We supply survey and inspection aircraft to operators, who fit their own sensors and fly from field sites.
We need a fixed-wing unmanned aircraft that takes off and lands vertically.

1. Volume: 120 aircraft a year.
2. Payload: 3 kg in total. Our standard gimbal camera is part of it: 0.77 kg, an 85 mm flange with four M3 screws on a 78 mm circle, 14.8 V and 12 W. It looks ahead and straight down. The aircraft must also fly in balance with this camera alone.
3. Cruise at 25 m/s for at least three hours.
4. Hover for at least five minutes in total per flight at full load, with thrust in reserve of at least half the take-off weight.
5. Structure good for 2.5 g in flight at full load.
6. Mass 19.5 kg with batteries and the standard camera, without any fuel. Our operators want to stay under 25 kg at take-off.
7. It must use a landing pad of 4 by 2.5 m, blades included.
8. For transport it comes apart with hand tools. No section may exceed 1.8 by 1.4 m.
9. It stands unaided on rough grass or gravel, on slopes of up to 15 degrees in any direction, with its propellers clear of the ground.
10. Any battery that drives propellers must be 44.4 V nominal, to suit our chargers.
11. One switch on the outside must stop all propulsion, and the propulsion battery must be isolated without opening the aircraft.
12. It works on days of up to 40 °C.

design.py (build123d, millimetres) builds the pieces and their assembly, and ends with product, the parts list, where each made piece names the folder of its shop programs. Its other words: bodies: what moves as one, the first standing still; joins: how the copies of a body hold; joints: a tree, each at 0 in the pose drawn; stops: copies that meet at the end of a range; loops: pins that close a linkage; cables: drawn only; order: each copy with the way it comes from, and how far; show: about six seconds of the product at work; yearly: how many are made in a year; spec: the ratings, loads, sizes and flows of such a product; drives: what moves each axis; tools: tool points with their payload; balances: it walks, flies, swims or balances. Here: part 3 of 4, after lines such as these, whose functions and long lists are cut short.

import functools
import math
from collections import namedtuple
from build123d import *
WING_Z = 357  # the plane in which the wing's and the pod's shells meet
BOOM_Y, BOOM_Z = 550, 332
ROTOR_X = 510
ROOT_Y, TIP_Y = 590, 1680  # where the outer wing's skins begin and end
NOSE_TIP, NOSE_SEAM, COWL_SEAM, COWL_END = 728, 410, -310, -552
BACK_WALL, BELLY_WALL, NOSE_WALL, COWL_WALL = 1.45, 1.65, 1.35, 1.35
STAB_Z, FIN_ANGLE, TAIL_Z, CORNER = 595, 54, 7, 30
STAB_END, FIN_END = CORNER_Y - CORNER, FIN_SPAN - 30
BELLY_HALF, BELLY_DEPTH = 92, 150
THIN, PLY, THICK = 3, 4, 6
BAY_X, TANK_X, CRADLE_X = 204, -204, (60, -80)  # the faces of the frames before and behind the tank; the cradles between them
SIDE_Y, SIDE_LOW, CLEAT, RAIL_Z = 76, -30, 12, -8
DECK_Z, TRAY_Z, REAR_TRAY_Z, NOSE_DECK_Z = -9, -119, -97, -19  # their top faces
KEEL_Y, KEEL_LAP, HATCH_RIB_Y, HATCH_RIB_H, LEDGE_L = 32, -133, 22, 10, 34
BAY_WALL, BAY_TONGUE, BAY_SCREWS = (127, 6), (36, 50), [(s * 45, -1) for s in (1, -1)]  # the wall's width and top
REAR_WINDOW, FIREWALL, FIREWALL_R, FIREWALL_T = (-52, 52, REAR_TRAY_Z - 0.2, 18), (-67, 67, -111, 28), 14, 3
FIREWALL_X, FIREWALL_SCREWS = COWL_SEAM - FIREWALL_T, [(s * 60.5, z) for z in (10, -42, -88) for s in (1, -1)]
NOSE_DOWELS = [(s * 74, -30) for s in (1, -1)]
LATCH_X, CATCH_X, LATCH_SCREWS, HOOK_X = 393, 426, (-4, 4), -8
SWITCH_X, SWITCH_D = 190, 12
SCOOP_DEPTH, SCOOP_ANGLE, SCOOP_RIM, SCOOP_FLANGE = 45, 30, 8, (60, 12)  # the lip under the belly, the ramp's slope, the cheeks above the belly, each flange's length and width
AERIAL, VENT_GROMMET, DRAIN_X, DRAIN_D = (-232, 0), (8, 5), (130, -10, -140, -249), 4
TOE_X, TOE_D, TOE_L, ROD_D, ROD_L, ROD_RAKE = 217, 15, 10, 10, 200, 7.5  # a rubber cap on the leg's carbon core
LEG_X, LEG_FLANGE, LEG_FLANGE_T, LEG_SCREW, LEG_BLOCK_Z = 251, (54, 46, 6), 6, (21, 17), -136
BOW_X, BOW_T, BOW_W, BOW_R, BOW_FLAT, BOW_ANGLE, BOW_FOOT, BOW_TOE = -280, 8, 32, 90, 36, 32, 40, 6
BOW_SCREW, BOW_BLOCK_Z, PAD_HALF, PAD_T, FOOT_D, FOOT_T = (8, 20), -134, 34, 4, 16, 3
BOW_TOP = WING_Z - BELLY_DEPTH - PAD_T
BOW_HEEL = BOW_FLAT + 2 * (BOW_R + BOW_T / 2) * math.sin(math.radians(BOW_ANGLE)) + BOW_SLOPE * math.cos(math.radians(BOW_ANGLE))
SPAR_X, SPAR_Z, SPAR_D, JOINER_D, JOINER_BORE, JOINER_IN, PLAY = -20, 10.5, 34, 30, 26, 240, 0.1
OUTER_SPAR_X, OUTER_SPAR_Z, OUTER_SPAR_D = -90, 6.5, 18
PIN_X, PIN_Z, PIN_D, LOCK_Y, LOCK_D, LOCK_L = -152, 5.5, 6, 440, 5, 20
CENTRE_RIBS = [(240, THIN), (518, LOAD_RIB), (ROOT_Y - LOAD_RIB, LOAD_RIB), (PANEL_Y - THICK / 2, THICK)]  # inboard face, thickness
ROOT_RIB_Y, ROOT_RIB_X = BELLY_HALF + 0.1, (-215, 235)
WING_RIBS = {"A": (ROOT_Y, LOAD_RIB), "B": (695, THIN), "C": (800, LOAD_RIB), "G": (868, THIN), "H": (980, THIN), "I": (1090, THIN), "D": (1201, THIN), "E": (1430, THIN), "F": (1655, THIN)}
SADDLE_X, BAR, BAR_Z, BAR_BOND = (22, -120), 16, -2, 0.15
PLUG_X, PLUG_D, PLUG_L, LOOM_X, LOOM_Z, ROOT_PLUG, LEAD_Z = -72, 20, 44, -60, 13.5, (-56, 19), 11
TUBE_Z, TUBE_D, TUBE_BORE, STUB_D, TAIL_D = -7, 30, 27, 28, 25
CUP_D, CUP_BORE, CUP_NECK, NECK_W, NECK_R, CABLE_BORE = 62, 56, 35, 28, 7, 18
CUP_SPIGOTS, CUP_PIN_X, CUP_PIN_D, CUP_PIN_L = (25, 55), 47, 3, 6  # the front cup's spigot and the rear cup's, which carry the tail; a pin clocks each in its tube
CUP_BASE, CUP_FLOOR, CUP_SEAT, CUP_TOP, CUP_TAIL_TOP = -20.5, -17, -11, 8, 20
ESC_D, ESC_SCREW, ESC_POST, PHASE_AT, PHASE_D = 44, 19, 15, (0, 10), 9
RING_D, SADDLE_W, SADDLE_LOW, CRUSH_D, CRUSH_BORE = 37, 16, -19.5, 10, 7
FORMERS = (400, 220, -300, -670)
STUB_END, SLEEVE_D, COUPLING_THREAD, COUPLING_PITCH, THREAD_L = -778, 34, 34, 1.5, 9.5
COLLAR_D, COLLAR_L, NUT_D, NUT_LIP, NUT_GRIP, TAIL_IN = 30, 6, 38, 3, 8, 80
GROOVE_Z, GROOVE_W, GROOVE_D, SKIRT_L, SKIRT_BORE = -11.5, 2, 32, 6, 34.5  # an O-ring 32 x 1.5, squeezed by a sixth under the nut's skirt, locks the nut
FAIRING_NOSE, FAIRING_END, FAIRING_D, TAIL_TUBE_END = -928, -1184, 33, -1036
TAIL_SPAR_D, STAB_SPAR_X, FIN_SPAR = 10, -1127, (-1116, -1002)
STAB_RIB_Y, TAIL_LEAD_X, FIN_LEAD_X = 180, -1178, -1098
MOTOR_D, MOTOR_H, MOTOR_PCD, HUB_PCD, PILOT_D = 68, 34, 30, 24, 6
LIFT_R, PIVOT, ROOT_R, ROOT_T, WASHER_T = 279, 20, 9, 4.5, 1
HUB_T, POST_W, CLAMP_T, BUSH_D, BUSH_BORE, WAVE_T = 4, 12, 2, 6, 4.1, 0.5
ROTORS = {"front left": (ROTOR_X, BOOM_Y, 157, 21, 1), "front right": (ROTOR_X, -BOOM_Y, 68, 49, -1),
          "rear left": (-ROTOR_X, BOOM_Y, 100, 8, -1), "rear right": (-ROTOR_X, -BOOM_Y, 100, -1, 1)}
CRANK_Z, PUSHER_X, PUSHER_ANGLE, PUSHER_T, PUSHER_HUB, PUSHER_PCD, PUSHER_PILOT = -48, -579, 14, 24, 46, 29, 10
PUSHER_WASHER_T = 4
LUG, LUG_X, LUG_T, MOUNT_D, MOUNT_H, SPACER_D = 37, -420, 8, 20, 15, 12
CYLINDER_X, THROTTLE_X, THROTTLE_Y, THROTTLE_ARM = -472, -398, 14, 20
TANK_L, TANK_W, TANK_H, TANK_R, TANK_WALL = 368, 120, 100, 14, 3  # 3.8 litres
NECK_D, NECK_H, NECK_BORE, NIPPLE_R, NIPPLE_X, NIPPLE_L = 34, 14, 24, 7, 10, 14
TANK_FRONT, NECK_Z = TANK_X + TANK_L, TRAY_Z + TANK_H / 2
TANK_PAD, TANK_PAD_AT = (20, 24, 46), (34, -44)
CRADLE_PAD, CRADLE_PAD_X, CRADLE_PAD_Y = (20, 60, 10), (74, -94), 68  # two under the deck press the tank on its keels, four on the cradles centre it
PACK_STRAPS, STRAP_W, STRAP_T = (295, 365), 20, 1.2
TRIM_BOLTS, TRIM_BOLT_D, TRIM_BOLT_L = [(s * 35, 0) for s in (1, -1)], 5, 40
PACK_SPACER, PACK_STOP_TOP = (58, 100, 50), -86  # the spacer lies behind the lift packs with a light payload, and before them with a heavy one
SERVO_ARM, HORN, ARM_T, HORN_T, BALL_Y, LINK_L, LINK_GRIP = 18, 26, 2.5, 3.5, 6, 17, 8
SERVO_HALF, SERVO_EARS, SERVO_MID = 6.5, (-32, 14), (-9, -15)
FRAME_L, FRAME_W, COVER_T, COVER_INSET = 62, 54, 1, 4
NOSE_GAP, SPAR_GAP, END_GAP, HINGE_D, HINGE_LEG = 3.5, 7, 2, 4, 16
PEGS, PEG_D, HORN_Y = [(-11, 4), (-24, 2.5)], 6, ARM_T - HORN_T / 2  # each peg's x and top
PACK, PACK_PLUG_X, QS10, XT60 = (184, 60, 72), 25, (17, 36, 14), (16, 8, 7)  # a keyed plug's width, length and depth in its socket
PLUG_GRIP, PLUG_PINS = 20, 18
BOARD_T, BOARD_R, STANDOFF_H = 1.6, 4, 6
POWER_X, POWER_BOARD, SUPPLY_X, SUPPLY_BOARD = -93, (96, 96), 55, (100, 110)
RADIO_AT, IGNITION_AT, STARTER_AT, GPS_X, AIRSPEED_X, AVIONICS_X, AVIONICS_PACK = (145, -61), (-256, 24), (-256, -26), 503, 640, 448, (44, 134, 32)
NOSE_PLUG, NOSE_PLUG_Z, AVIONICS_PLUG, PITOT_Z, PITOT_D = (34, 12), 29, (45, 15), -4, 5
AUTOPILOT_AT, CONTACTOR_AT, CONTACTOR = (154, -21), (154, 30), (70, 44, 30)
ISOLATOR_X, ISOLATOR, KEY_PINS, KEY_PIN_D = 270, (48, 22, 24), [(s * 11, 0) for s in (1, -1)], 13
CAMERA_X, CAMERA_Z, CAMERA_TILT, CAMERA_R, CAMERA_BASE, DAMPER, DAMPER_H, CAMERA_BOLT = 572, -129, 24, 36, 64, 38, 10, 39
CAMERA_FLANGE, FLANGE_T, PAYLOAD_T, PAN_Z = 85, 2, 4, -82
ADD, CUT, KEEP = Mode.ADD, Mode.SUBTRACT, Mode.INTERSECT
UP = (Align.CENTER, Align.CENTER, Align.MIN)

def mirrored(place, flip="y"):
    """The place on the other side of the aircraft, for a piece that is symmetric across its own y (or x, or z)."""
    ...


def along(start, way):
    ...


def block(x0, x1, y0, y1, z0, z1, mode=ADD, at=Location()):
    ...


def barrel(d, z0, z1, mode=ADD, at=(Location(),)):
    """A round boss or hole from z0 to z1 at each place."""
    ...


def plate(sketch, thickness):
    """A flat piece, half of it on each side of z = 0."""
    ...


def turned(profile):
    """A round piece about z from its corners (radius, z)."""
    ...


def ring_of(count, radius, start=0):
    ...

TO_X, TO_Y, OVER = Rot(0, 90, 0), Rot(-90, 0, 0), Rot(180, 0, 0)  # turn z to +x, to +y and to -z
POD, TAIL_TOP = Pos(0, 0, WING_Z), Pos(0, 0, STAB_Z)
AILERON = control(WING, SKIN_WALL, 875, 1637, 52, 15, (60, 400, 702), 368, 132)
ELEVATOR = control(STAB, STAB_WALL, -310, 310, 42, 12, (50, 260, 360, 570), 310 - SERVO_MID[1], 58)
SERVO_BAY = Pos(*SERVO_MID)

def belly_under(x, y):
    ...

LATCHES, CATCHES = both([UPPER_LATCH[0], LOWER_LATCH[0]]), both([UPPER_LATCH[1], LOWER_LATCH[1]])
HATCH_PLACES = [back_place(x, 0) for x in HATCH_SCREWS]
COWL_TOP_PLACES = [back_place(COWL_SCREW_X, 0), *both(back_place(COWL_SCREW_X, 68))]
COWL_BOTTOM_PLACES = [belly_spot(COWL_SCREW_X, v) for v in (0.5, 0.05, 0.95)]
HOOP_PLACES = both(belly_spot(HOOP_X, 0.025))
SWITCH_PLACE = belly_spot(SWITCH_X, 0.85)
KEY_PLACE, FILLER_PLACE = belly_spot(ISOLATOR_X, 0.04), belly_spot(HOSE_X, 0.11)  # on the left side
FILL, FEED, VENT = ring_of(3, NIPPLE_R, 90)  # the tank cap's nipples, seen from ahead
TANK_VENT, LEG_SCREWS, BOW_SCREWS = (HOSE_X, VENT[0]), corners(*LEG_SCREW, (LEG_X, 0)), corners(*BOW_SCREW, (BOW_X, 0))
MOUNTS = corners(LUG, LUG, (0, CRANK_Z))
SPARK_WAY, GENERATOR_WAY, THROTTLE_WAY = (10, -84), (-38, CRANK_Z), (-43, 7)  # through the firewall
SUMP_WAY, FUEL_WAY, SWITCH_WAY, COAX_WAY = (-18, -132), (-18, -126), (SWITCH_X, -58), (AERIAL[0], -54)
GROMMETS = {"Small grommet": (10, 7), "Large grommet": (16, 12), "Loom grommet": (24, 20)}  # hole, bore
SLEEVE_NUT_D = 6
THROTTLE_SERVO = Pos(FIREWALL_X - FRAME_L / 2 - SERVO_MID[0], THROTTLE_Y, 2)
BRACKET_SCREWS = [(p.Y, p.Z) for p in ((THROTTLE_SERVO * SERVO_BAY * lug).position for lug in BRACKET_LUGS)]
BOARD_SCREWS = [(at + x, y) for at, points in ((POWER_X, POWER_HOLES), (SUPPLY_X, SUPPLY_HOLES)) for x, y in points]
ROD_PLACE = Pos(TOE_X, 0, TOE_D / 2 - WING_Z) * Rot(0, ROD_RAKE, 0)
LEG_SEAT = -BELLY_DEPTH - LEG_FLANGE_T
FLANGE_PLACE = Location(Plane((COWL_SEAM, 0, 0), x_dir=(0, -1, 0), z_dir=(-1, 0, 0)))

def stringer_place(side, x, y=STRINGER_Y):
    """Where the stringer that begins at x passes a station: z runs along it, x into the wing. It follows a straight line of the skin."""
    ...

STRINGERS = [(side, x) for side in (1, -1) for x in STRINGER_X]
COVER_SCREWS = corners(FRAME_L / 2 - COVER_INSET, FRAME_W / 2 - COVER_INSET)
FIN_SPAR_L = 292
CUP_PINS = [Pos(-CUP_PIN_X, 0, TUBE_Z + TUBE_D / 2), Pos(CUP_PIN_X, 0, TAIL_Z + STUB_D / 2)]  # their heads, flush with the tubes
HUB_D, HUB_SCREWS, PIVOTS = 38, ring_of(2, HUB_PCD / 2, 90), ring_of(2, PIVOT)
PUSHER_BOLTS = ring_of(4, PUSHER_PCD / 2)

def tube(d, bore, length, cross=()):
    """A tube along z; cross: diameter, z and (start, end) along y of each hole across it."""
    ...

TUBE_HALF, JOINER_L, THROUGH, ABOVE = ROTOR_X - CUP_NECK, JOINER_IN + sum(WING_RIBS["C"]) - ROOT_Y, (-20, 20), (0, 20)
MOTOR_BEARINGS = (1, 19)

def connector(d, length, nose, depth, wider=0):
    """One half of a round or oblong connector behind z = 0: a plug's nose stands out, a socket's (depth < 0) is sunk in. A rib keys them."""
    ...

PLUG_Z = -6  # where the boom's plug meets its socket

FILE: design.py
def make_tail_socket(): return connector(TAIL_D - 0.05, 16, 10, -6.5)
def make_nose_plug(): return connector(NOSE_PLUG[1], 14, 8, 6, NOSE_PLUG[0] - NOSE_PLUG[1])
def make_nose_socket(): return connector(NOSE_PLUG[1], 14, 8, -6.5, NOSE_PLUG[0] - NOSE_PLUG[1])


def case(length, width, height, radius):
    with BuildPart() as part:
        Box(length, width, height, align=UP)
        fillet(part.edges().filter_by(Axis.Z), radius)
        chamfer(part.faces().sort_by(Axis.Z)[-1].edges(), 1)
    return part.part


PACK_SOCKET = Pos(PACK_PLUG_X, 0, PACK[2])
AVIONICS_SOCKET = Pos(-AVIONICS_PACK[0] / 2, *AVIONICS_PLUG) * Rot(0, -90, 0)


def keyed(size, z0, z1, mode=ADD, at=Location()):
    """The outline of a battery plug: two corners are cut off as its key."""
    with BuildPart(mode=Mode.PRIVATE) as prism:
        block(-size[0] / 2, size[0] / 2, -size[1] / 2, size[1] / 2, z0, z1)
        chamfer(prism.edges().filter_by(Axis.Z).group_by(Axis.Y)[-1], 2.5)
    add(at * prism.part, mode=mode)


def make_lift_pack():
    with BuildPart() as part:
        Box(*PACK, align=UP)
        fillet(part.edges().filter_by(Axis.X), 5)
        keyed(QS10, -QS10[2], 0, CUT, PACK_SOCKET)
    return part.part

def make_avionics_pack():
    with BuildPart() as part:
        add(case(*AVIONICS_PACK, 4))
        keyed(XT60, -XT60[2], 0, CUT, AVIONICS_SOCKET)
    return part.part


def battery_plug(size, grip):
    with BuildPart() as part:
        keyed(size, -size[2], grip)
    return part.part


def make_pack_plug(): return battery_plug(QS10, PLUG_GRIP)
def make_avionics_plug(): return battery_plug(XT60, 9)
def make_autopilot(): return case(80, 46, 20, 5)
def make_autopilot_pad(): return case(70, 40, 3, 3)
def make_radio(): return case(60, 26, 13, 3)
def make_ignition(): return case(64, 40, 24, 3)
def make_starter_controller(): return case(76, 44, 22, 3)
def make_contactor(): return case(*CONTACTOR, 4)
def make_airspeed_sensor(): return case(24, 20, 19, 2)  # its static port is open to the nose bay
def make_satellite_receiver(): return turned([(0, 0), (25, 0), (25, 10), (20, 15), (0, 15)])
def make_pitot_tube(): return turned([(0.6, -22), (PITOT_D / 2, -22), (PITOT_D / 2, 13), (1.2, 16), (0.6, 16)])
def make_aerial(): return turned([(0, -8), (3, -8), (3, 0), (5, 0), (5, 16), (3, 24), (2, 108), (0, 110)])
def make_arming_switch(): return turned([(0, -16), (SWITCH_D / 2, -16), (SWITCH_D / 2, 0), (9, 0), (9, 3), (5.5, 4), (5.5, 9), (0, 10)])  # button and body in one piece
def make_fuel_coupling(): return turned([(1.5, -24), (2.5, -24), (2.5, -16), (SWITCH_D / 2, -16), (SWITCH_D / 2, 0), (9, 0), (9, 3), (3.5, 3), (3.5, -10), (1.5, -10)])  # its valve isn't drawn
def make_sleeve_nut(): return turned([(2, -4), (SLEEVE_NUT_D / 2, -4), (SLEEVE_NUT_D / 2, 0), (5, 0), (5, 1.5), (2, 1.5)])
def make_tank_pad(): return case(*TANK_PAD, 2)
def make_cradle_pad(): return case(*CRADLE_PAD, 2)
def make_pack_spacer(): return case(*PACK_SPACER, 4)
def make_foot(): return turned([(0, 0), (FOOT_D / 2, 0), (FOOT_D / 2, -FOOT_T), (0, -FOOT_T)])
def make_friction_washer(): return tube(12, 6.4, WASHER_T)


def make_trim_bolt():
    """A carriage bolt, DIN 603."""
    head, high, neck = 13, 3, 3.5
    dome = (head ** 2 / 4 + high ** 2) / (2 * high)
    with BuildPart() as part:
        with Locations((0, 0, high - dome)):
            Sphere(dome)
        split(bisect_by=Plane.XY)
        block(-TRIM_BOLT_D / 2, TRIM_BOLT_D / 2, -TRIM_BOLT_D / 2, TRIM_BOLT_D / 2, -neck, 0)
        barrel(TRIM_BOLT_D, -TRIM_BOLT_L, -neck)
        chamfer(part.edges().sort_by(Axis.Z)[0], 0.5)
    return part.part


def make_isolator():
    """The loop key's socket, with the fuse in it; its face is z = 0."""
    with BuildPart() as part:
        Box(*ISOLATOR, align=(Align.CENTER, Align.CENTER, Align.MAX))
        fillet(part.edges().filter_by(Axis.Z), 4)
        barrel(KEY_PIN_D, -15, 0, CUT, KEY_PINS)
    return part.part


def make_loop_key():
    """Two shrouded contacts, bridged in the grip."""
    with BuildPart() as part:
        add(case(44, 18, 14, 6))
        barrel(KEY_PIN_D, -16, 0, at=KEY_PINS)
    return part.part


def standoff(length, depth):
    """Hexagonal, M3, with an undercut stud below z = 0."""
    flats, pitch = 5.5, 0.5
    with BuildPart() as part:
        barrel(1.18 * flats, 0, length)
        chamfer(part.edges().filter_by(GeomType.CIRCLE), 0.08 * flats)
        with BuildSketch():
            RegularPolygon(flats / 2, 6, major_radius=False, rotation=30)
        extrude(amount=length, mode=KEEP)
        barrel(3, length - depth, length, CUT)
        barrel(3 - 1.3 * pitch, -1.5 * pitch, 0)
        barrel(3, -6, -1.5 * pitch)
        chamfer(part.edges().group_by(Axis.Z)[0], 0.6 * pitch)
    return part.part


def make_board_standoff(): return standoff(STANDOFF_H, 4.5)
def make_controller_standoff(): return standoff(ESC_POST, 6)


def grommet(d, bore):
    """Its flange lies on z = 0."""
    return turned([(bore / 2, -THICK), (d / 2, -THICK), (d / 2, 0), (d / 2 + 2, 0), (d / 2 + 2, 1.5), (bore / 2, 1.5)])


def make_small_grommet(): return grommet(*GROMMETS["Small grommet"])
def make_large_grommet(): return grommet(*GROMMETS["Large grommet"])
def make_loom_grommet(): return grommet(*GROMMETS["Loom grommet"])
def make_vent_grommet(): return grommet(*VENT_GROMMET)


def make_tank_cap():
    """An expanding stopper with three elbows. Its weighted pickup follows the fuel on a soft hose, drawn straight"""
    deep = TANK_L + NECK_H - TANK_WALL - 12
    with BuildPart() as part:
        barrel(NECK_D + 2, 0, 6)
        barrel(NECK_BORE + 0.5, -10, 0)
        barrel(7, 6, NIPPLE_X + 4, at=[FILL, FEED, VENT])
        barrel(5, 0, NIPPLE_L, at=[Pos(*FILL, NIPPLE_X) * TO_X, *(Pos(*p, NIPPLE_X) * TO_Y * OVER for p in (FEED, VENT))])
        barrel(5, -deep, 0)
        barrel(13, -deep, 20 - deep)
    return part.part


def rubber_mount(d, length, thread, stud):
    """A tapped hole at z = 0, a stud beyond z = length."""
    with BuildPart() as part:
        barrel(d, 0, length)
        barrel(thread, length, length + stud)
        barrel(thread, 0, 2 * thread - 1, CUT)
    return part.part


def make_engine_mount(): return rubber_mount(MOUNT_D, MOUNT_H, 5, 10)
def make_camera_damper(): return rubber_mount(10, DAMPER_H, 3, 8)


def strap(width, height, radius):
    with BuildSketch() as sketch:
        RectangleRounded(width + 2 * STRAP_T, height + 2 * STRAP_T, radius + STRAP_T)
        RectangleRounded(width, height, radius, mode=CUT)
    return plate(sketch, STRAP_W)


def make_pack_strap(): return strap(2 * PACK[1], PACK[2] + THIN, 0.1)
def make_avionics_strap(): return strap(AVIONICS_PACK[0], AVIONICS_PACK[2] + THIN, 0.1)


# ======== Standard parts

PLAIN_T = 0.8  # a plain M4 washer


@functools.cache
def fastener(name):
    """A standard part by its name; a screw's head bears on z = 0, nuts and washers stand on it."""
    standard, size = name.split()
    d, length = ([float(v) for v in size.lstrip("M").split("x")] + [0])[:2]
    key = {2.2: 1.6, 2.9: 2, 3: 2.5, 4: 3, 5: 4, 6: 5}.get(d)
    with BuildPart() as part:
        if standard in ("ISO4762", "ISO7380", "TAPPING"):
            head, high = {"ISO4762": ({3: 5.5, 4: 7, 5: 8.5, 6: 10}.get(d), d), "ISO7380": (1.9 * d, 0.55 * d), "TAPPING": (1.9 * d, 0.83 * d)}[standard]
            barrel(head, 0, high)
            fillet(part.edges().sort_by(Axis.Z)[-1], 0.3 if standard == "ISO4762" else 0.8 * high)
            barrel(d, -length, 0)
            with BuildSketch(Plane.XY.offset(high)):
                RegularPolygon((key - (standard != "ISO4762") * 0.6) / 2, 6, major_radius=False)
            extrude(amount=-high / 2, mode=CUT)
        elif standard in ("ISO10511", "ISO4032", "PANEL"):
            flats, high = {"ISO10511": {3: (5.5, 4), 4: (7, 5), 5: (8, 6.2)}, "ISO4032": {3: (5.5, 2.4), 6: (10, 5.2)}, "PANEL": {12: (15, 2.5)}}[standard][d]
            with BuildSketch():
                RegularPolygon(flats / 2, 6, major_radius=False)
            extrude(amount=high * (0.6 if standard == "ISO10511" else 1))
            barrel(flats - 0.3, 0, high)
            barrel(d, 0, high, CUT)
        elif standard == "DIN137":
            add(tube(2 * d, {5: 5.3, 6: 6.4}[d], WAVE_T))
        elif standard == "ISO7089":
            add(tube(9, 4.3, PLAIN_T))
        elif standard == "ORING":
            Torus((d + length) / 2, length / 2)
        elif standard == "INSERT":
            barrel(d + 1, -length, 0)
            barrel(d, -length, 0, CUT)
        else:
            barrel(d, *((0, length) if standard == "ISO2338" else (-length, 0)))
    return part.part


# ======== The pieces

BLUE, BLACK, PLASTIC, BARE = "#03289e paint", "black anodised", "black plastic", "aluminium"


def made(material, finish, *names, **more):
    return {name: {"folder": name.lower().replace(" ", "_"), "material": material, "finish": finish, **more} for name in names}


def bought(unit, material, finish, grams, **more):
    return {"bought": unit, "material": material, "finish": finish, "grams": grams, **more}


def thread(d, pitch, starts, length, male=False):
    """Threads along z from each of the starts."""
    return [{"male": male, "d": d, "pitch": pitch, "from": list(p), "to": [p[0], p[1], p[2] + length]} for p in starts]


def carbon(d, bore, length):
    return bought(f"carbon tube {d:g} x {bore:g} x {length:.0f}", "carbon fibre", PLASTIC, round(1.55e-3 * math.pi / 4 * (d * d - bore * bore) * length))


FUEL_PROOF = ["Bay frame", "Tank frame", "Rear frame", "Bay wall", "Tank cradle", "Side plate", "Keel", "Deck"]  # varnished
PLYWOOD = ["Front frame", "Nose frame", *FUEL_PROOF, "Hatch rib", "Battery tray", "Rear tray", "Nose deck", "Root rib", "Inner rib", "Seam rib", "Socket plate", *(f"Wing rib {k}" for k in "BDEFGHI"),
           "Wing rear spar", "Stabiliser rib", "Stabiliser rear spar", "Fin rib", "Fin rear spar"]
METAL_RIBS = ["Boom rib", "Joint rib", "Wing rib A", "Wing rib C"]
HANDED = lambda *names: [f"{hand} {name}" for name in names for hand in ("Left", "Right")]
# The axis across which a piece is symmetric, where it isn't y
FLIP = {**dict.fromkeys([*PLYWOOD, *METAL_RIBS, "Aileron", "Rudder", "Servo cover", "Servo case"], "z"), **dict.fromkeys(["Servo arm", "Wing joiner", "Hardpoint", "Rim rail"], "x")}
MOTOR, ENGINE = "brushless outrunner motor 6215, 180 KV, 44.4 V, 35 A, 70 A peak", "two-stroke petrol motor 35 cc, 2.6 kW, with starter-generator"
SERVO, CAMERA = "digital wing servo 8 V, 1.8 N m, metal gears", "gimbal camera with pan motor, tilt motor and recorder, 14.8 V 12 W"
LINK, HINGE = "ball link M3", "pinned hinge 4 x 32"
# Screws in tapped metal and inserts are set with medium thread-locker, or have a locking patch where they are taken out in the field; neither is listed as a join
FASTENERS = {
    **{f"Screw {size}": f"ISO4762 {size}" for size in ("M3x5", "M3x6", "M3x8", "M4x8", "M4x12", "M4x20", "M5x10", "M5x16", "M5x25", "M5x30", "M5x40", "M6x65")},
    **{f"Button screw {size}": f"ISO7380 {size}" for size in ("M3x6", "M4x8", "M4x10", "M4x20")},
    **{f"Tapping screw {size}": f"TAPPING {size}" for size in ("2.2x6.5", "2.2x9.5", "2.9x9.5")},
    **{f"Lock nut {size}": f"ISO10511 {size}" for size in ("M3", "M4", "M5")},
    **{f"Insert {size}": f"INSERT {size}" for size in ("M3x4", "M4x6", "M4x8", "M5x10")},
    **{f"Push rod {length}": f"ROD M3x{length}" for length in (40, 45, 50, 110)},
    **{f"Wave washer {size}": f"DIN137 {size}" for size in ("M5", "M6")},  # drawn flat, as they lie under a tight screw
    "Nut M3": "ISO4032 M3", "Coupling ring": "ORING 32x1.5", "Aerial nut": "ISO4032 M6", "Blade ring": "ORING 6x2.5", "Nose dowel": "ISO2338 5x16", "Wing dowel": "ISO2338 6x24",
    "Cup pin": f"ISO2338 {CUP_PIN_D}x{CUP_PIN_L}", "Washer M4": "ISO7089 M4",
}
PIECES = {
    **made("ASA", BLUE, "Back shell", "Belly shell", "Hatch", "Nose top", "Nose bottom", "Cowl top", "Cowl bottom", "Boom top", "Boom bottom",
           "Stabiliser top", "Stabiliser bottom", *HANDED("centre panel", "underskin", "wing top", "wing bottom", "fin outside", "fin inside")),
    **made("ASA", PLASTIC, "Servo cover", "Cowl flange"),
    **made("plywood", "plywood", *PLYWOOD),
    **made("aluminium 6061-T6", BLACK, *METAL_RIBS),
    **made("spruce", "spruce", "Longeron", "Rim rail", "Wing stringer"),
    **made("spruce", BLUE, "Aileron", "Elevator", "Rudder"),
    **made("PA12", BLUE, "Nose leg", "Nose tip", *HANDED("winglet", "tail corner", "fin root")),
    **made("PA12", PLASTIC, "Nose leg block", "Bow block", "Bow pad", "Front ledge", "Rear ledge", "Latch pad", "Horn", "Servo frame", "Throttle bracket", "Cowl hoop", *(f"Boom former {k}" for k in "ABCD")),
    **made("aluminium 7075-T6", BLUE, "Leg bow"),
    **made("stainless steel 303", "stainless steel", "Pivot bush"),
    **made("aluminium 6061-T6", BLACK, "Payload plate", threads=thread(3, 0.5, [(*p, -PAYLOAD_T / 2) for p in ring_of(4, CAMERA_BOLT, 45)], PAYLOAD_T)),
    **made("aluminium 6061-T6", BLACK, "Front motor cup", "Rear motor cup", "Boom saddle", "Saddle sleeve", "Propeller hub", "Clamp plate", "Coupling collar", "Joiner plug"),
    **made("aluminium 6061-T6", BARE, "Firewall", "Hardpoint", "Engine spacer", "Pusher washer"),
    **made("aluminium 6061-T6", BLACK, "Coupling sleeve", threads=thread(COUPLING_THREAD, COUPLING_PITCH, [(0, 0, 0)], -THREAD_L, True)),
    **made("aluminium 6061-T6", "red anodised", "Coupling nut", threads=thread(COUPLING_THREAD, COUPLING_PITCH, [(0, 0, -SKIRT_L)], -NUT_GRIP - 2)),
    **made("beech", "#b49a48 varnish", "Pusher propeller"),
    **made("HDPE", "white plastic", "Fuel tank"),
    **made("FR4", "green plastic", "Power board", "Supply board"),
    **made("plywood", "plywood", "Pack stop", "Trim frame"),
    **made("stainless steel 304", "stainless steel", "Trim weight"),
    **made("PA12", BLUE, "Air scoop"),
    **{name: {"bought": standard} for name, standard in FASTENERS.items()},
    "Foot": {"bought": f"FOOT {FOOT_D}x{FOOT_T}"},
    "Centre spar": carbon(SPAR_D, JOINER_D, 2 * ROOT_Y),
    "Wing joiner": carbon(JOINER_D, JOINER_BORE, JOINER_L),
    "Outer spar": carbon(OUTER_SPAR_D, OUTER_SPAR_D - 3, TIP_Y + 1 - ROOT_Y),
    "Boom tube": carbon(TUBE_D, TUBE_BORE, 2 * TUBE_HALF),
    "Stub tube": carbon(STUB_D, TAIL_D, -STUB_END - ROTOR_X - CUP_NECK),
    "Tail tube": carbon(TAIL_D, TAIL_D - 2, STUB_END + TAIL_IN - TAIL_TUBE_END),
    "Stabiliser spar": carbon(TAIL_SPAR_D, TAIL_SPAR_D - 2, 2 * STAB_END + 12),
    "Fin spar": carbon(TAIL_SPAR_D, TAIL_SPAR_D - 2, FIN_SPAR_L),
    "Leg rod": bought(f"carbon rod {ROD_D} x {ROD_L}", "carbon fibre", PLASTIC, 24),
    "Leg cap": bought(f"round rubber end cap for a rod of {ROD_D}", "rubber EPDM", "#03289e rubber", 2.5),
    **{f"{turn} blade": bought(f"folding propeller blade 22 x 11, {turn.lower()}, carbon and epoxy, root 4.5, eye 6, of a balanced pair", "carbon fibre", PLASTIC, 40) for turn in ("Clockwise", "Anticlockwise")},
    "Motor base": bought(MOTOR, "aluminium", BLACK, 42, threads=thread(4, 0.7, [(*p, 0) for p in ring_of(4, MOTOR_PCD / 2, 45)], 5)),
    "Motor stator": bought(MOTOR, "steel", "copper", 170),
    "Motor bearing": bought(MOTOR, "steel", "steel", 6),
    "Motor bell": bought(MOTOR, "steel", BLACK, 126, threads=thread(4, 0.7, [(*p, MOTOR_H) for p in HUB_SCREWS], -9)),
    "Speed controller": bought("potted motor controller 12S 80 A with heat sink", "aluminium", BLACK, 70),
    "Engine": bought(ENGINE, "aluminium", BARE, 1150),
    "Crankshaft": bought(ENGINE, "steel", BLACK, 430, threads=thread(5, 0.8, [(*p, 0) for p in PUSHER_BOLTS], -14)),
    "Throttle": bought(ENGINE, "steel", "steel", 8),
    "Engine mount": bought("rubber mount 20 x 15, M5 stud and nut", "rubber NR", "black rubber", 14, threads=thread(5, 0.8, [(0, 0, 0)], 9) + thread(5, 0.8, [(0, 0, MOUNT_H + 10)], -10, True)),
    "Ignition": bought("capacitor-discharge ignition 6 to 17 V, 0.5 A", "aluminium", BARE, 120),
    "Starter controller": bought("starter-generator controller and 4S charger 16.8 V 150 W", "aluminium", BLACK, 140),
    "Tank cap": bought("three-way tank stopper 24 with roll-over vent valve and filtered pickup", "rubber NBR", "black rubber", 42),
    "Fuel coupling": bought("self-sealing fuelling coupling M12, for hose of 3 bore", "aluminium", BARE, 8, threads=thread(12, 0.75, [(0, 0, -16)], 16, True)),
    "Tank pad": bought("self-adhesive block of fuel-proof foam {} x {} x {}".format(*TANK_PAD), "foam", "dark grey plastic", 3),
    "Cradle pad": bought("self-adhesive block of fuel-proof foam {} x {} x {}".format(*CRADLE_PAD), "foam", "dark grey plastic", 1.6),
    "Pack spacer": bought("block of EPP foam {} x {} x {}, 30 g a litre".format(*PACK_SPACER), "foam", "dark grey plastic", 9),
    "Trim bolt": bought(f"carriage bolt M{TRIM_BOLT_D} x {TRIM_BOLT_L}, DIN 603, stainless A2, fully threaded", "stainless steel", "stainless steel", 6.9,
                        threads=thread(TRIM_BOLT_D, 0.8, [(0, 0, -TRIM_BOLT_L)], TRIM_BOLT_L - THICK, True)),
    "Sleeve nut": bought("flanged sleeve nut M4, 6 x 4, flange 10", "brass", "brass", 1.4, threads=thread(4, 0.7, [(0, 0, -4)], 5.5)),
    "Servo case": bought(SERVO, "aluminium", BLACK, 36),
    "Servo arm": bought(SERVO, "aluminium", BLACK, 4),
    "Ball stud": bought(LINK, "steel", "steel", 1.2, threads=thread(3, 0.5, [(0, 0, -BALL_Y - 6)], 8, True)),
    "Ball socket": bought(LINK, "PA6", PLASTIC, 0.5, threads=[{"male": False, "d": 3, "pitch": 0.5, "from": [LINK_L, 0, 0], "to": [LINK_L - LINK_GRIP - 2, 0, 0]}]),
    "Hinge fork": bought(HINGE, "PA6", "white plastic", 0.3),
    "Hinge tongue": bought(HINGE, "PA6", "white plastic", 0.3),
    "Camera base": bought(CAMERA, "aluminium", PLASTIC, 260),
    "Camera yoke": bought(CAMERA, "aluminium", PLASTIC, 170),
    "Camera ball": bought(CAMERA, "aluminium", PLASTIC, 330),
    "Camera window": bought(CAMERA, "glass", "clear", 5),
    "Camera damper": bought("rubber mount 10 x 10, M3 stud and nut", "rubber NR", "black rubber", 3, threads=thread(3, 0.5, [(0, 0, 0)], 5) + thread(3, 0.5, [(0, 0, DAMPER_H + 8)], -8, True)),
    "Toggle latch": bought("miniature toggle latch 25 x 11, sprung bail, 300 N", "stainless steel", "stainless steel", 5),
    "Latch catch": bought("catch plate for a miniature toggle latch", "stainless steel", "stainless steel", 1),
    "Boom plug": bought("blind-mate plug, 2 x 80 A (150 A peak) and 8 signal contacts", "PA6", PLASTIC, 36),
    "Boom socket": bought("blind-mate socket, 2 x 80 A (150 A peak) and 8 signal contacts", "PA6", PLASTIC, 30),
    "Wing plug": bought("blind-mate plug, 3 x 4 A", "PA6", PLASTIC, 2),
    "Wing socket": bought("blind-mate socket, 3 x 4 A", "PA6", PLASTIC, 2),
    "Tail plug": bought("blind-mate plug, 6 x 5 A", "PA6", PLASTIC, 7),
    "Tail socket": bought("blind-mate socket, 6 x 5 A", "PA6", PLASTIC, 8),
    "Nose plug": bought("blind-mate plug, 2 x 30 A and 12 signal contacts", "PA6", PLASTIC, 9),
    "Nose socket": bought("blind-mate socket, 2 x 30 A and 12 signal contacts", "PA6", PLASTIC, 9),
    "Lift pack": bought("lithium polymer pack 6S 22.2 V 12 Ah 25C with protection and thermistor", "lithium polymer", "dark grey plastic", 1530),
    "Avionics pack": bought("lithium polymer pack 4S 14.8 V 4 Ah with protection and thermistor", "lithium polymer", "dark grey plastic", 400),
    "Pack plug": bought("anti-spark plug QS10-S, 180 A, 300 A peak", "PA6", PLASTIC, 32),
    "Avionics plug": bought("plug XT60", "PA6", "yellow plastic", 4),
    "Isolator": bought("loop key socket 180 A, 300 A peak, with fuse 200 A", "PA6", PLASTIC, 55),
    "Loop key": bought("shrouded loop key 180 A, 300 A peak", "PA6", "red plastic", 32),
    "Contactor": bought("solid-state contactor 60 V 200 A, 400 A peak, with pre-charge and a 10 to 17 V enable input", "aluminium", BLACK, 150),
    "Autopilot": bought("VTOL autopilot 5 V 3 W with three inertial units and a barometer", "aluminium", PLASTIC, 90),
    "Autopilot pad": bought("self-adhesive damping pad 70 x 40 x 3", "foam", "dark grey plastic", 3),
    "Radio": bought("telemetry radio 900 MHz 1 W, 5 V", "aluminium", BARE, 35),
    "Aerial": bought("whip aerial 900 MHz, M6 stud", "TPE", PLASTIC, 14, threads=thread(6, 1, [(0, 0, -8)], 8, True)),
    "Satellite receiver": bought("satellite receiver with compass 5 V", "ABS", PLASTIC, 40),
    "Airspeed sensor": bought("differential pressure sensor 5 V", "ABS", PLASTIC, 12),
    "Pitot tube": bought("flush pitot tube 5 x 38", "aluminium", BARE, 4),
    "Arming switch": bought("sealed two-pole latching push switch M12, 24 V 3 A", "aluminium", PLASTIC, 9, threads=thread(12, 0.75, [(0, 0, -16)], 16, True)),
    "Switch nut": bought("panel nut M12 x 0.75", "brass", "nickel", 2, threads=thread(12, 0.75, [(0, 0, 0)], 2.5)),
    **{name: bought(f"male-female hexagon standoff M3 x {length} + 6, 5.5 across flats, brass", "brass", "brass", grams,
                    threads=thread(3, 0.5, [(0, 0, -0.75)], -5.25, True) + thread(3, 0.5, [(0, 0, length)], -depth))
       for name, length, depth, grams in (("Board standoff", STANDOFF_H, 4.5, 1.4), ("Controller standoff", ESC_POST, 6, 3.3))},
    "Friction washer": bought("nylon shim washer 6.4 x 12 x 1", "PA6", "white plastic", 0.1),
    **{name: bought(f"flanged rubber grommet {d} x {bore}, 6 long", "rubber NBR", "black rubber", d / 10) for name, (d, bore) in {**GROMMETS, "Vent grommet": VENT_GROMMET}.items()},
    "Pack strap": bought("hook-and-loop strap 20 x 450", "fabric", PLASTIC, 8),
    "Avionics strap": bought("hook-and-loop strap 20 x 220", "fabric", PLASTIC, 4),
}


def make_switch_nut(): return fastener("PANEL M12")


# ======== The assembly, in the order in which it is put together

PLACES, BODIES, JOINS, JOINTS, STOPS, LOOPS, DRIVES, CABLES, ORDER = {}, {"frame": []}, [], [], [], [], [], [], []
X, Y, Z = Vector(1, 0, 0), Vector(0, 1, 0), Vector(0, 0, 1)
HERE, AFT = Location(), Rot(0, -90, 0)
SIDES = {"left": 1, "right": -1}
BEND = 3.2  # a cable's least bend radius, in diameters
PAIR, SERVO_CORES = ("red", "black"), ("red", "black", "white")


def across(x):
    """A plate across the aircraft: its x points left, its y up."""
    return Location(Plane.YZ.offset(x))


def upright(y):
    """A plate along the aircraft: its x points forward, its y up."""
    return Location(Plane.XZ.offset(-y))


def spot(place, *point):
    return (place * Pos(*point)).position


class Group:
    """Pieces that go together. Places and ways are given in the group's frame; with side -1 all is mirrored."""

    def __init__(self, name, frame=POD, side=1, steps=None):
        self.name, self.frame, self.side, self.steps = name, frame, side, [] if steps is None else steps

    def sub(self, name, place=HERE):
        """A group that is built aside."""
        return Group(f"{self.name} {name}", self.frame * place, self.side)

    def view(self, place=HERE, side=1):
        """The same group, from another frame or side."""
        return Group(self.name, self.frame * place, self.side * side, self.steps)

    def point(self, point):
        p = spot(self.frame, point)
        return Vector(p.X, self.side * p.Y, p.Z)

    def way(self, way):
        return numbers(self.point(way) - self.point((0, 0, 0)), 5)

    def put(self, name, place, body="frame", **joins):
        name = name if self.side > 0 else name.replace("Left", "Right")
        PLACES.setdefault(name, []).append(self.frame * place if self.side > 0 else mirrored(self.frame * place, FLIP.get(name, "y")))
        copy = f"{name}-{len(PLACES[name])}"
        BODIES.setdefault(body, []).append(copy)
        JOINS.extend([copy, other, how] for how, others in joins.items() for other in others)
        return copy

    def step(self, copies, way, travel):
        self.steps.append({"put": copies, "from": self.way(way), "travel": travel} if self.steps else {"put": copies})
        return copies

    def fit(self, name, place=HERE, way=None, travel=30, body="frame", **joins):
        """One piece; without a way it comes along its own z."""
        return self.step([self.put(name, place, body, **joins)], way or Plane(place).z_dir, travel)[0]

    def fit_all(self, name, places, travel=30, body="frame", **joins):
        return [self.fit(name, place, None, travel, body, **joins) for place in places]

    def strap(self, name, place, *bundle):
        self.steps.append({"put": [self.put(name, place, tie=bundle)], "in_place": "wound"})

    def add(self, group, way, travel):
        ORDER.append({"group": group.name, "steps": group.steps})
        self.step([f"@{group.name}"], way, travel)

    def hinge(self, name, place, axis, on="frame", **more):
        JOINTS.append({"name": name, "type": "hinge", "on": on, "moves": name, "at": numbers(self.point(place.position)), "axis": self.view(place).way(axis), **more})

    def cable(self, d, colour, *points, radius=0):
        """Straight runs between the points, with round bends. A sheathed loom or a hose is one cable, and its lacing is left out"""
        points = [self.point(p) for p in points]
        runs = [b - a for a, b in zip(points, points[1:])]
        through = [(points[0], runs[0])]
        for corner, a, b in zip(points[1:], runs, runs[1:]):
            reach = max(max(radius, BEND * d) * math.tan(math.radians(a.get_angle(b)) / 2), min(6, a.length / 3, b.length / 3))
            through += [(corner - a.normalized() * reach, a), (corner + b.normalized() * reach, b)]
        through.append((points[-1], runs[-1]))
        CABLES.append({"d": d, "finish": f"{colour} rubber", "through": [["frame", numbers(p, 2), numbers(way.normalized())] for p, way in through]})

    def lead(self, d, colours, *points):
        """Loose cores that lie side by side within the diameter d."""
        points = [Vector(p) for p in points]
        runs = [(b - a).normalized() for a, b in zip(points, points[1:])]
        for colour, (x, y) in zip(colours, ring_of(len(colours), 0.27 * d)):
            aside = spot(along((0, 0, 0), runs[0]), x, y, 0)
            core = [points[0] + aside]
            for corner, a, b in zip(points[1:], runs, runs[1:] + runs[-1:]):
                aside -= a * (aside.dot(a + b) / a.dot(a + b))
                core.append(corner + aside)
            self.cable(round(0.46 * d, 1), colour, *core, radius=BEND * d)


def numbers(vector, digits=3):
    return [round(v, digits) for v in vector]


def drive(joint, by, rated, peak, speed):
    DRIVES.append({"joint": joint, "by": by, "rated": rated, "peak": peak, "speed": speed})


def fit_servo(group, name, servo, cover=True):
    """The servo and its arm go into a frame that is already in place."""
    g = group.view(servo)
    unit = g.step([g.put("Servo case", HERE), g.put("Servo arm", HERE, f"{name} servo")], -Z, 30)
    g.fit_all("Tapping screw 2.2x6.5", [Pos(x, SERVO_MID[1], -1) * OVER for x in SERVO_EARS], 15)
    group.hinge(f"{name} servo", servo, Y)
    return unit


def fit_link(group, name, servo, far, far_t, way_out=()):
    """A push rod from the servo's arm to the ball at far, on a lever far_t thick whose place has the servo's y."""
    g = group.view(servo)
    ends = [Vector(0, BALL_Y, -SERVO_ARM), spot(servo.inverse() * far, 0, BALL_Y, 0)]
    run = (ends[1] - ends[0]).normalized()
    length = 5 * round(((ends[1] - ends[0]).length - 2 * (LINK_L - LINK_GRIP)) / 5)
    link = g.sub(f"{name} link")
    link.fit(f"Push rod {length}", along((ends[0] + ends[1]) / 2 + run * length / 2, run), body=f"{name} rod")
    for end, way, body in zip(ends, (run, -run), (f"{name} servo", name)):
        link.fit("Nut M3", along(end + way * LINK_L, way), -way, 16, f"{name} rod")
        link.step([link.put("Ball socket", Location(Plane(end, x_dir=way, z_dir=Y)), f"{name} rod"), link.put("Ball stud", Pos(end) * TO_Y, body)], -way, 14)
    g.add(link, Y, 12)
    if way_out:
        g.steps[-1] = {"put": g.steps[-1]["put"], "path": way_out}
    for end, thick, body in zip(ends, (ARM_T, far_t), (f"{name} servo", name)):
        g.fit("Lock nut M3", Pos(end - Y * (BALL_Y - ARM_T + thick)) * TO_Y * OVER, travel=7, body=body)
    g.hinge(f"{name} rod", Pos(ends[0]), Y, on=f"{name} servo")
    LOOPS.append({"between": [f"{name} rod", name], "at": numbers(g.point(ends[1])), "axis": g.way(Y)})


def fit_control(group, name, piece, c, throw, spar):
    """Hinges, surface, servo and link, once the panel is closed."""
    rest = c.hinge * Rot(0, -c.droop, 0)
    flap = group.sub(name)
    surface = flap.fit(piece, rest, body=name)
    for y in c.knuckles:
        flap.step([flap.put("Hinge fork", c.hinge * Pos(0, y, 0), glue=[spar]), flap.put("Hinge tongue", rest * Pos(0, y, 0), name, glue=[surface])], Plane(rest).x_dir, 26)
    flap.fit("Horn", rest * Pos(0, c.horn + HORN_Y, 0), -Plane(rest).z_dir, 16, name, glue=[surface])
    group.add(flap, -Plane(c.hinge).x_dir, 80)
    group.hinge(name, c.hinge * Pos(0, c.knuckles[1], 0), Y, range=[-throw, throw])
    unit = fit_servo(group, name, c.servo)
    group.fit("Servo cover", c.servo * Pos(0, 0, -SERVO_HALF - COVER_T / 2), -Plane(c.servo).z_dir, 25)
    group.fit_all("Tapping screw 2.2x6.5", [c.servo * SERVO_BAY * Pos(*p, -SERVO_HALF - COVER_T) * OVER for p in COVER_SCREWS], 15)
    fit_link(group, name, c.servo, rest * Pos(0, c.horn, -HORN), HORN_T)
    drive(name, unit, 0.9, 2.6, 280)


def fit_latch_pads(group, places, wall, shell):
    for place in places:
        group.fit("Latch pad", place * Pos(0, 0, -wall - 0.08), -Plane(place).z_dir, 10, glue=[shell])


def latch_screws(group, places):
    group.fit_all("Tapping screw 2.2x9.5", [place * Pos(x, 0, 0.8) for place in places for x in LATCH_SCREWS], 15)


def fit_washered(group, name, washer, places, travel, **joins):
    """A screw on its washer at each place."""
    for place in places:
        group.fit(washer, place, travel=travel)
        group.fit(name, place * Pos(0, 0, PLAIN_T if washer == "Washer M4" else WAVE_T), travel=travel, **joins)


# ---- Pod
MAIN = []
pod = Group("pod", steps=MAIN)
belly_shell = pod.fit("Belly shell")
fit_latch_pads(pod, LATCHES[1::2], BELLY_WALL, belly_shell)
for name, place in (("Arming switch", SWITCH_PLACE), ("Fuel coupling", FILLER_PLACE)):
    pod.fit(name, place)
    pod.fit("Switch nut", place * Pos(0, 0, -BELLY_WALL - 0.2) * OVER, travel=26)
pod.fit("Aerial", belly_under(*AERIAL))
pod.fit("Aerial nut", belly_under(*AERIAL) * Pos(0, 0, -BELLY_WALL - 0.05) * OVER, travel=160)
pod.fit("Vent grommet", belly_under(*TANK_VENT), glue=[belly_shell])
leg_blocks = []
for name, insert, screws, z in (("Nose leg block", "Insert M4x8", LEG_SCREWS, LEG_BLOCK_Z), ("Bow block", "Insert M5x10", BOW_SCREWS, BOW_BLOCK_Z)):
    aside = pod.sub(name.lower())
    leg_blocks.append(aside.fit(name, glue=[belly_shell]))
    aside.fit_all(insert, [Pos(*p, z) for p in screws], press=leg_blocks[-1:])
    pod.add(aside, Z, 170)
leg_block, bow_block = leg_blocks

leg = pod.sub("nose leg")
nose_leg = leg.fit("Nose leg")
leg_rod = leg.fit("Leg rod", ROD_PLACE, travel=ROD_L + 10, glue=[nose_leg])
leg.fit("Leg cap", ROD_PLACE, -Plane(ROD_PLACE).z_dir, 20, glue=[leg_rod])
pod.add(leg, -Z, 30)
fit_washered(pod, "Screw M4x20", "Washer M4", [Pos(*p, LEG_SEAT) * OVER for p in LEG_SCREWS], 30)
pod.fit("Bow pad", way=-Z, glue=[belly_shell])
bow = pod.fit("Leg bow", Pos(BOW_X, 0, BOW_TOP - WING_Z), -Z)
fit_washered(pod, "Screw M5x30", "Wave washer M5", [Pos(*p, BOW_TOP - BOW_T - WING_Z) * OVER for p in BOW_SCREWS], 40)
for s in (1, -1):
    pod.fit("Foot", Pos(BOW_X, s * (BOW_HEEL + BOW_FOOT / 2), FOOT_T - WING_Z), -Z, 10, glue=[bow])

front_frame = pod.fit("Front frame", across(NOSE_SEAM - THICK / 2), Z, 220, glue=[belly_shell])
bay_frame = pod.fit("Bay frame", across(BAY_X + PLY / 2), Z, 220, glue=[belly_shell, leg_block])
tank_frame = pod.fit("Tank frame", across(TANK_X - PLY / 2), Z, 220, glue=[belly_shell, bow_block])
rear_frame = pod.fit("Rear frame", across(COWL_SEAM + THICK / 2), Z, 220, glue=[belly_shell, bow_block])
pod.fit("Small grommet", Pos(TANK_X - PLY, *SUMP_WAY) * AFT, travel=12, glue=[tank_frame])
pod.fit("Small grommet", Pos(COWL_SEAM + THICK, *FUEL_WAY) * TO_X, travel=12, glue=[rear_frame])
for y, z in NOSE_DOWELS:
    pod.fit("Nose dowel", Pos(NOSE_SEAM - THICK, y, z) * TO_X, glue=[front_frame])
battery_tray = pod.fit("Battery tray", Pos(0, 0, TRAY_Z - THIN / 2), travel=190, glue=[front_frame, bay_frame, leg_block])
isolator = pod.fit("Isolator", KEY_PLACE * Pos(0, 0, -BELLY_WALL - 0.15), -Plane(KEY_PLACE).z_dir, glue=[belly_shell])
rear_tray = pod.fit("Rear tray", Pos(0, 0, REAR_TRAY_Z - THIN / 2), travel=170, glue=[rear_frame, tank_frame, bow_block])
pod.fit_all("Sleeve nut", [Pos(COWL_SEAM + THICK, *p) * TO_X for p in FIREWALL_SCREWS], 12, glue=[rear_frame])
pod.fit("Nose socket", across(NOSE_SEAM) * Pos(0, NOSE_PLUG_Z), glue=[front_frame])

keels = [pod.fit("Keel", upright(s * KEEL_Y), Z, 220, glue=[belly_shell, bay_frame, tank_frame]) for s in (1, -1)]
cradles = [pod.fit("Tank cradle", across(x), Z, 220, glue=[belly_shell, *keels]) for x in CRADLE_X]
for x, cradle in zip(CRADLE_X, cradles):
    pod.fit_all("Cradle pad", [across(x + PLY / 2) * Pos(s * CRADLE_PAD_Y, NECK_Z) for s in (1, -1)], glue=[cradle])
side_plates, longerons = [], []
for s in (1, -1):
    half = pod.view(side=s)
    side_plates.append(half.fit("Side plate", upright(SIDE_Y + PLY / 2), Z, 100, glue=[bay_frame, tank_frame, *cradles]))
    half.fit("Rim rail", Pos((BAY_X + TANK_X) / 2, 0, 0), travel=90, glue=[belly_shell, side_plates[-1]])
    longerons.append(half.fit("Longeron", Pos(0, SIDE_Y - CLEAT / 2, DECK_Z - THIN), travel=90, glue=side_plates[-1:]))

avionics = pod.sub("deck")
deck = avionics.fit("Deck", Pos(0, 0, DECK_Z - THIN / 2), glue=[*longerons, *cradles])
BOARD_Z = DECK_Z + STANDOFF_H + BOARD_T
avionics.fit("Small grommet", Pos(*SWITCH_WAY, DECK_Z), glue=[deck])

avionics.fit_all("Board standoff", [Pos(*p, DECK_Z) for p in BOARD_SCREWS])
avionics.fit_all("Nut M3", [Pos(*p, DECK_Z - THIN) * OVER for p in BOARD_SCREWS])
avionics.fit_all("Cradle pad", [Pos(x, 0, DECK_Z - THIN) * OVER for x in CRADLE_PAD_X], glue=[deck])
for name, x in (("Power board", POWER_X), ("Supply board", SUPPLY_X)):
    avionics.fit(name, Pos(x, 0, DECK_Z + STANDOFF_H))
avionics.fit_all("Screw M3x5", [Pos(*p, BOARD_Z) for p in BOARD_SCREWS])
pad = avionics.fit("Autopilot pad", Pos(*AUTOPILOT_AT, DECK_Z), glue=[deck])
avionics.fit("Autopilot", Pos(*AUTOPILOT_AT, DECK_Z + 3), glue=[pad])
for name, at in (("Radio", RADIO_AT), ("Contactor", CONTACTOR_AT)):
    avionics.fit(name, Pos(*at, DECK_Z), glue=[deck])
pod.add(avionics, Z, 90)
pod.fit_all("Sleeve nut", [Pos(BAY_X, *p) * AFT for p in BAY_SCREWS], 8, glue=[bay_frame])

# ---- Centre wing. Here and at nose and tail, the halves of a blind-mate plug are bonded while mated, so that they line up
spar = pod.fit("Centre spar", Pos(SPAR_X, -ROOT_Y, SPAR_Z) * TO_Y, Y, 720, glue=side_plates)
under_the_back = [belly_shell, front_frame, bay_frame, tank_frame, rear_frame, *side_plates]
for s in (1, -1):
    half = pod.view(side=s)
    root_rib = half.fit("Root rib", upright(ROOT_RIB_Y + THIN / 2), Y, 520, glue=[spar, belly_shell])
    places = [upright(y + thickness / 2) for y, thickness in CENTRE_RIBS]
    inner_rib, *ribs = (half.fit(name, places[k], Y, 370, glue=[spar]) for name, k in (("Inner rib", 0), ("Seam rib", 3), ("Boom rib", 1)))
    half.fit("Loom grommet", Pos(LOOM_X, CENTRE_RIBS[1][0], LOOM_Z) * TO_Y * OVER, travel=15, glue=ribs[1:])
    bars = [half.fit("Hardpoint", Pos(x, BOOM_Y, BAR_Z), Y, 90, glue=ribs[1:]) for x in SADDLE_X]
    socket_plate = half.fit("Socket plate", Pos(PLUG_X, BOOM_Y, BAR_Z + THIN / 2), Y, 90, glue=ribs[1:])
    half.fit("Boom socket", Pos(PLUG_X, BOOM_Y, PLUG_Z) * OVER, glue=[socket_plate])
    ribs.append(half.fit("Joint rib", places[2], Y, glue=[spar, socket_plate, *bars]))
    half.fit("Wing socket", Pos(ROOT_PLUG[0], ROOT_Y, ROOT_PLUG[1]) * TO_Y, glue=ribs[2:])
    underskin = half.fit("Left underskin", way=-Z, glue=[root_rib, inner_rib, *ribs])
    half.fit("Left centre panel", way=Z, travel=50, glue=[underskin, *ribs])
    under_the_back += [root_rib, inner_rib, ribs[0], underskin]

top = pod.sub("back")
back_shell = top.fit("Back shell", glue=under_the_back)
fit_latch_pads(top, LATCHES[0::2], BACK_WALL, back_shell)
for name, place in zip(("Front ledge", "Rear ledge"), HATCH_PLACES):
    ledge = top.fit(name, way=-Z, travel=60, glue=[back_shell])
    top.fit("Insert M4x6", place * Pos(0, 0, -BACK_WALL - 0.15), press=[ledge])
pod.add(top, Z, 70)

# ---- Engine
ring = pod.sub("flange")
flange = ring.fit("Cowl flange", FLANGE_PLACE, glue=[rear_frame])
ring.fit_all("Insert M3x4", [place * Pos(0, 0, -COWL_WALL - 0.35) for place in COWL_TOP_PLACES + COWL_BOTTOM_PLACES], press=[flange])
pod.add(ring, -X, 90)
for name, at in (("Ignition", IGNITION_AT), ("Starter controller", STARTER_AT)):
    MAIN.append({"put": [pod.put(name, Pos(*at, REAR_TRAY_Z), glue=[rear_tray])], "path": [[0, 0, 5], [-130, 0, 0]]})
wall = pod.sub("firewall")
firewall = wall.fit("Firewall", across(COWL_SEAM - FIREWALL_T / 2))
for name, ways in zip(GROMMETS, ([THROTTLE_WAY], [SPARK_WAY, GENERATOR_WAY])):
    wall.fit_all(name, [Pos(COWL_SEAM, *p) * TO_X for p in ways], glue=[firewall])
wall.fit("Throttle bracket", THROTTLE_SERVO * SERVO_BAY, -X)
wall.fit_all("Tapping screw 2.9x9.5", [Pos(COWL_SEAM, *p) * TO_X for p in BRACKET_SCREWS], 15)
throttle_servo = fit_servo(wall, "throttle", THROTTLE_SERVO)
wall.fit_all("Engine mount", [Pos(FIREWALL_X, *p) * AFT for p in MOUNTS])
fit_washered(wall, "Screw M5x10", "Wave washer M5", [Pos(COWL_SEAM, *p) * TO_X for p in MOUNTS], 30)
pod.add(wall, -X, 40)
fit_washered(pod, "Screw M4x12", "Washer M4", [Pos(FIREWALL_X, *p) * AFT for p in FIREWALL_SCREWS], 30)
pod.fit_all("Engine spacer", [Pos(FIREWALL_X - MOUNT_H, *p) * AFT for p in MOUNTS])
THROTTLE_PLACE = Pos(THROTTLE_X, THROTTLE_Y, CRANK_Z) * Rot(0, 180, 0)
CRANK = Pos(PUSHER_X, 0, CRANK_Z) * AFT * Rot(0, 0, 90 - PUSHER_ANGLE)
engine = pod.step([pod.put("Engine", Pos(0, 0, CRANK_Z)), pod.put("Crankshaft", CRANK, "pusher"), pod.put("Throttle", THROTTLE_PLACE, "throttle")], -X, 70)
pod.fit_all("Screw M5x16", [Pos(LUG_X - LUG_T, *p) * AFT for p in MOUNTS], 180)
pod.hinge("pusher", CRANK, Z)
pod.hinge("throttle", THROTTLE_PLACE, Y, range=[-30, 44])
fit_link(pod, "throttle", THROTTLE_SERVO, THROTTLE_PLACE * Pos(0, 0, -THROTTLE_ARM), ARM_T, [[0, 9, 0], [0, 0, -30], [0, 100, 0]])
drive("pusher", engine[:2], 3, 3.5, 48000)
drive("throttle", throttle_servo, 0.7, 2, 360)
cowl = pod.sub("cowl")
cowl_top = cowl.fit("Cowl top")
tie = cowl.sub("hoop")
cowl_hoop = tie.fit("Cowl hoop", glue=[cowl_top])
tie.fit_all("Insert M3x4", [place * Pos(0, 0, -COWL_WALL - 0.35) for place in HOOP_PLACES], press=[cowl_hoop])
cowl.add(tie, -Z, 50)
pod.add(cowl, Z, 80)
lower = pod.sub("lower cowl")
cowl_bottom = lower.fit("Cowl bottom")
lower.fit("Air scoop", way=Z, travel=BELLY_DEPTH + SCOOP_DEPTH + 10, glue=[cowl_bottom])
pod.add(lower, -Z, 160)
pod.fit_all("Button screw M3x6", COWL_TOP_PLACES + COWL_BOTTOM_PLACES + HOOP_PLACES, 15)
pod.fit("Pusher propeller", CRANK, travel=40, body="pusher")
pod.fit("Pusher washer", CRANK * Pos(0, 0, PUSHER_T + PUSHER_WASHER_T / 2), body="pusher")
pod.fit_all("Screw M5x40", [CRANK * Pos(*p, PUSHER_T + PUSHER_WASHER_T) for p in PUSHER_BOLTS], 50, "pusher")

# ---- Booms
ROTOR_PLACES = {name: Pos(x, y, BOOM_Z + CUP_BASE - WING_Z) * OVER for name, (x, y, *_) in ROTORS.items()}
for hand, s in SIDES.items():
    b = Group(f"{hand} boom", Pos(0, s * BOOM_Y, BOOM_Z))
    boom_tube = b.fit("Boom tube", across(-TUBE_HALF) * Pos(0, TUBE_Z))
    for x in SADDLE_X:
        saddle = b.fit("Boom saddle", across(x) * Pos(0, TUBE_Z), X * math.copysign(1, x), TUBE_HALF, glue=[boom_tube])
        b.fit("Saddle sleeve", Pos(x, 0, TUBE_Z + SADDLE_LOW), travel=55, glue=[saddle])
    formers = [b.fit(f"Boom former {'ABC'[k]}", across(FORMERS[k]), X * math.copysign(1, FORMERS[k]), 280, glue=[boom_tube]) for k in (1, 0, 2)]
    b.fit("Boom plug", Pos(PLUG_X, 0, WING_Z + PLUG_Z - BOOM_Z), travel=50, glue=[boom_tube])
    cup_places = {"front": Pos(ROTOR_X, 0, 0), "rear": Pos(-ROTOR_X, 0, 0) * Rot(0, 0, 180)}
    cups = [b.fit(f"{end.title()} motor cup", place, Plane(place).x_dir, 70, glue=[boom_tube]) for end, place in cup_places.items()]
    stub = b.fit("Stub tube", across(STUB_END) * Pos(0, TAIL_Z), -X, 70, glue=cups[1:])
    for cup, place, pins in zip(cups, cup_places.values(), (CUP_PINS[:1], CUP_PINS)):
        b.fit_all("Cup pin", [place * pin * Pos(0, 0, -CUP_PIN_L) for pin in pins], 12, glue=[cup])
    formers.append(b.fit("Boom former D", across(FORMERS[3]), -X, 130, glue=[stub]))
    b.fit("Tail socket", Pos(STUB_END + TAIL_IN, 0, TAIL_Z) * AFT, travel=110, glue=[stub])
    b.fit("Coupling sleeve", Pos(STUB_END, 0, TAIL_Z) * AFT, travel=60, glue=[stub])
    b.fit("Coupling ring", Pos(STUB_END - GROOVE_Z, 0, TAIL_Z) * AFT, travel=20)
    lid = b.fit("Boom top", way=Z, travel=50, glue=formers)
    b.fit("Boom bottom", way=-Z, travel=70, glue=[lid, *formers])
    for end, place in cup_places.items():
        name = f"{end} {hand} rotor"
        base = Pos(place.position + Z * CUP_BASE) * OVER
        motor = b.step([b.put("Motor base", base), b.put("Motor stator", base), *(b.put("Motor bearing", base * Pos(0, 0, z)) for z in MOTOR_BEARINGS),
                        b.put("Motor bell", base * Rot(0, 0, -ROTORS[f"{end} {hand}"][2]), name)], -Z, 30)
        b.fit_all("Screw M4x8", [place * Pos(*p, CUP_FLOOR) for p in ring_of(4, MOTOR_PCD / 2, 45)], 50)
        b.fit_all("Controller standoff", [place * Pos(*p, CUP_SEAT) for p in ring_of(2, ESC_SCREW, 90)], 50)
        b.fit("Speed controller", place * Pos(0, 0, CUP_SEAT + ESC_POST), travel=40)
        b.fit_all("Screw M3x6", [place * Pos(*p, CUP_SEAT + ESC_POST + 2) for p in ring_of(2, ESC_SCREW, 90)], 40)
        b.hinge(name, base * Pos(0, 0, MOTOR_H / 2), -Z)
        drive(name, [motor[1], motor[-1]], 1.8, 3.5, 37800)
        c = b.view(place)
        for x, y in ring_of(3, 2.2):
            c.cable(3, "black", *((PHASE_AT[0] + x, PHASE_AT[1] + y, z) for z in (CUP_SEAT + ESC_POST, CUP_BASE)))
        start = -ROTOR_X - (PLUG_X if end == "rear" else -PLUG_X)
        for y, z, y_end, z_end, d, colour in ((7.5, -6, 3.5, -6, 4.4, "red"), (-7.5, -6, -3.5, -6, 4.4, "black"), (6.6, 0, 4.2, -2.2, 2.5, "white")):
            c.cable(d, colour, (start + math.sqrt(64 - (y / 2) ** 2), y / 2, z), (start + 40, y, z), (-150, y, z), (-100, y_end, z_end), (-18, y_end, z_end))
    b.cable(4, "grey", (PLUG_X - 7.4, 3, 0), (PLUG_X - 36, 7.2, 0.3), (-355, 7.2, 0.3), (-405, 0, -0.8), (-485, 0, -0.8), (-525, 0, 1.4), (-545, 0, 1.4), (-600, 0, TAIL_Z), (STUB_END + TAIL_IN + 16, 0, TAIL_Z))
    pod.add(b, -Z, 50)
    fit_washered(pod, "Screw M6x65", "Wave washer M6", [Pos(x, s * BOOM_Y, BOOM_Z + TUBE_Z + SADDLE_LOW - WING_Z) * OVER for x in SADDLE_X], 80)

# ---- Outer wings. The ribs are bonded standing in the lower skin's forming tool, which spaces and clocks them
BAY_EDGE = spot(AILERON.servo * SERVO_BAY, 0, -FRAME_W / 2, 0)
RIB_PLACES = {letter: upright(y + thickness / 2) for letter, (y, thickness) in WING_RIBS.items()}
RIB_PLACES["D"] = Pos(BAY_EDGE.X, BAY_EDGE.Y) * Rot(0, 0, AILERON.hinge.orientation.Z) * Pos(-BAY_EDGE.X, 0) * upright(-THIN / 2)
SERVO_LEAD = (-20, -36, 0)
for hand, s in SIDES.items():
    w = Group(f"{hand} wing", side=s)
    outer_spar = w.fit("Outer spar", Pos(OUTER_SPAR_X, ROOT_Y, OUTER_SPAR_Z) * TO_Y)
    ribs = {k: w.fit(f"Wing rib {k}", RIB_PLACES[k], Y * way, 520, glue=[outer_spar]) for letters, way in (("IHGCBA", -1), ("DEF", 1)) for k in letters}
    joiner = w.fit("Wing joiner", Pos(SPAR_X, ROOT_Y - JOINER_IN, SPAR_Z) * TO_Y, -Y, 300, glue=[ribs[k] for k in "ABC"])
    w.fit("Joiner plug", Pos(SPAR_X, LOCK_Y, SPAR_Z) * TO_Y, -Y, 120, glue=[joiner])
    w.fit("Wing dowel", Pos(PIN_X, ROOT_Y + THICK - 24, PIN_Z) * TO_Y, -Y, glue=[ribs["A"]])
    w.fit("Wing plug", Pos(ROOT_PLUG[0], ROOT_Y, ROOT_PLUG[1]) * TO_Y * OVER, glue=[ribs["A"]])
    w.fit("Small grommet", Pos(ROOT_PLUG[0], WING_RIBS["C"][0], LEAD_Z) * TO_Y * OVER, travel=15, glue=[ribs["C"]])
    stringers = [w.fit("Wing stringer", place, -Plane(place).x_dir, 20, glue=[ribs[k] for k in "BCGHI"]) for place in (stringer_place(*at) for at in STRINGERS)]
    web = w.fit("Wing rear spar", AILERON.hinge * across(SPAR_GAP + PLY / 2), -Plane(AILERON.hinge).x_dir, 80, glue=[ribs[k] for k in "HIDE"])
    w.fit("Servo frame", AILERON.servo * SERVO_BAY, -Z, glue=[ribs["D"]])
    winglet = w.fit("Left winglet", way=Y, glue=[outer_spar])
    skin = w.fit("Left wing top", way=Z, travel=60, glue=[*ribs.values(), *stringers[:2], web, winglet])
    w.fit("Left wing bottom", way=-Z, travel=40, glue=[*ribs.values(), *stringers[2:], web, winglet, skin])
    fit_control(w, f"{hand} aileron", "Aileron", AILERON, 20, web)
    x, z = ROOT_PLUG
    w.lead(3, SERVO_CORES, (x, ROOT_Y + 14, z), (x, 630, z), (x, 680, LEAD_Z), (x, 1105, LEAD_Z), spot(AILERON.servo, -20, -90, 0), spot(AILERON.servo, *SERVO_LEAD))
    half = pod.view(side=s)
    half.add(w, Y, JOINER_IN + 20)
    fit_washered(half, "Screw M5x25", "Wave washer M5", [Pos(SPAR_X, LOCK_Y, SPAR_Z - SPAR_D / 2) * OVER], 45)

# ---- Tail
tail = Group("tail", TAIL_TOP)
stab_spar = tail.fit("Stabiliser spar", Pos(STAB_SPAR_X, -STAB_END - 6, 0) * TO_Y)
ribs = [tail.fit("Stabiliser rib", upright(s * y), Y * s, STAB_END, glue=[stab_spar]) for y in (FRAME_W / 2 + THIN / 2, STAB_RIB_Y) for s in (1, -1)]
stab_web = tail.fit("Stabiliser rear spar", ELEVATOR.hinge * across(SPAR_GAP + PLY / 2), -X, glue=ribs)
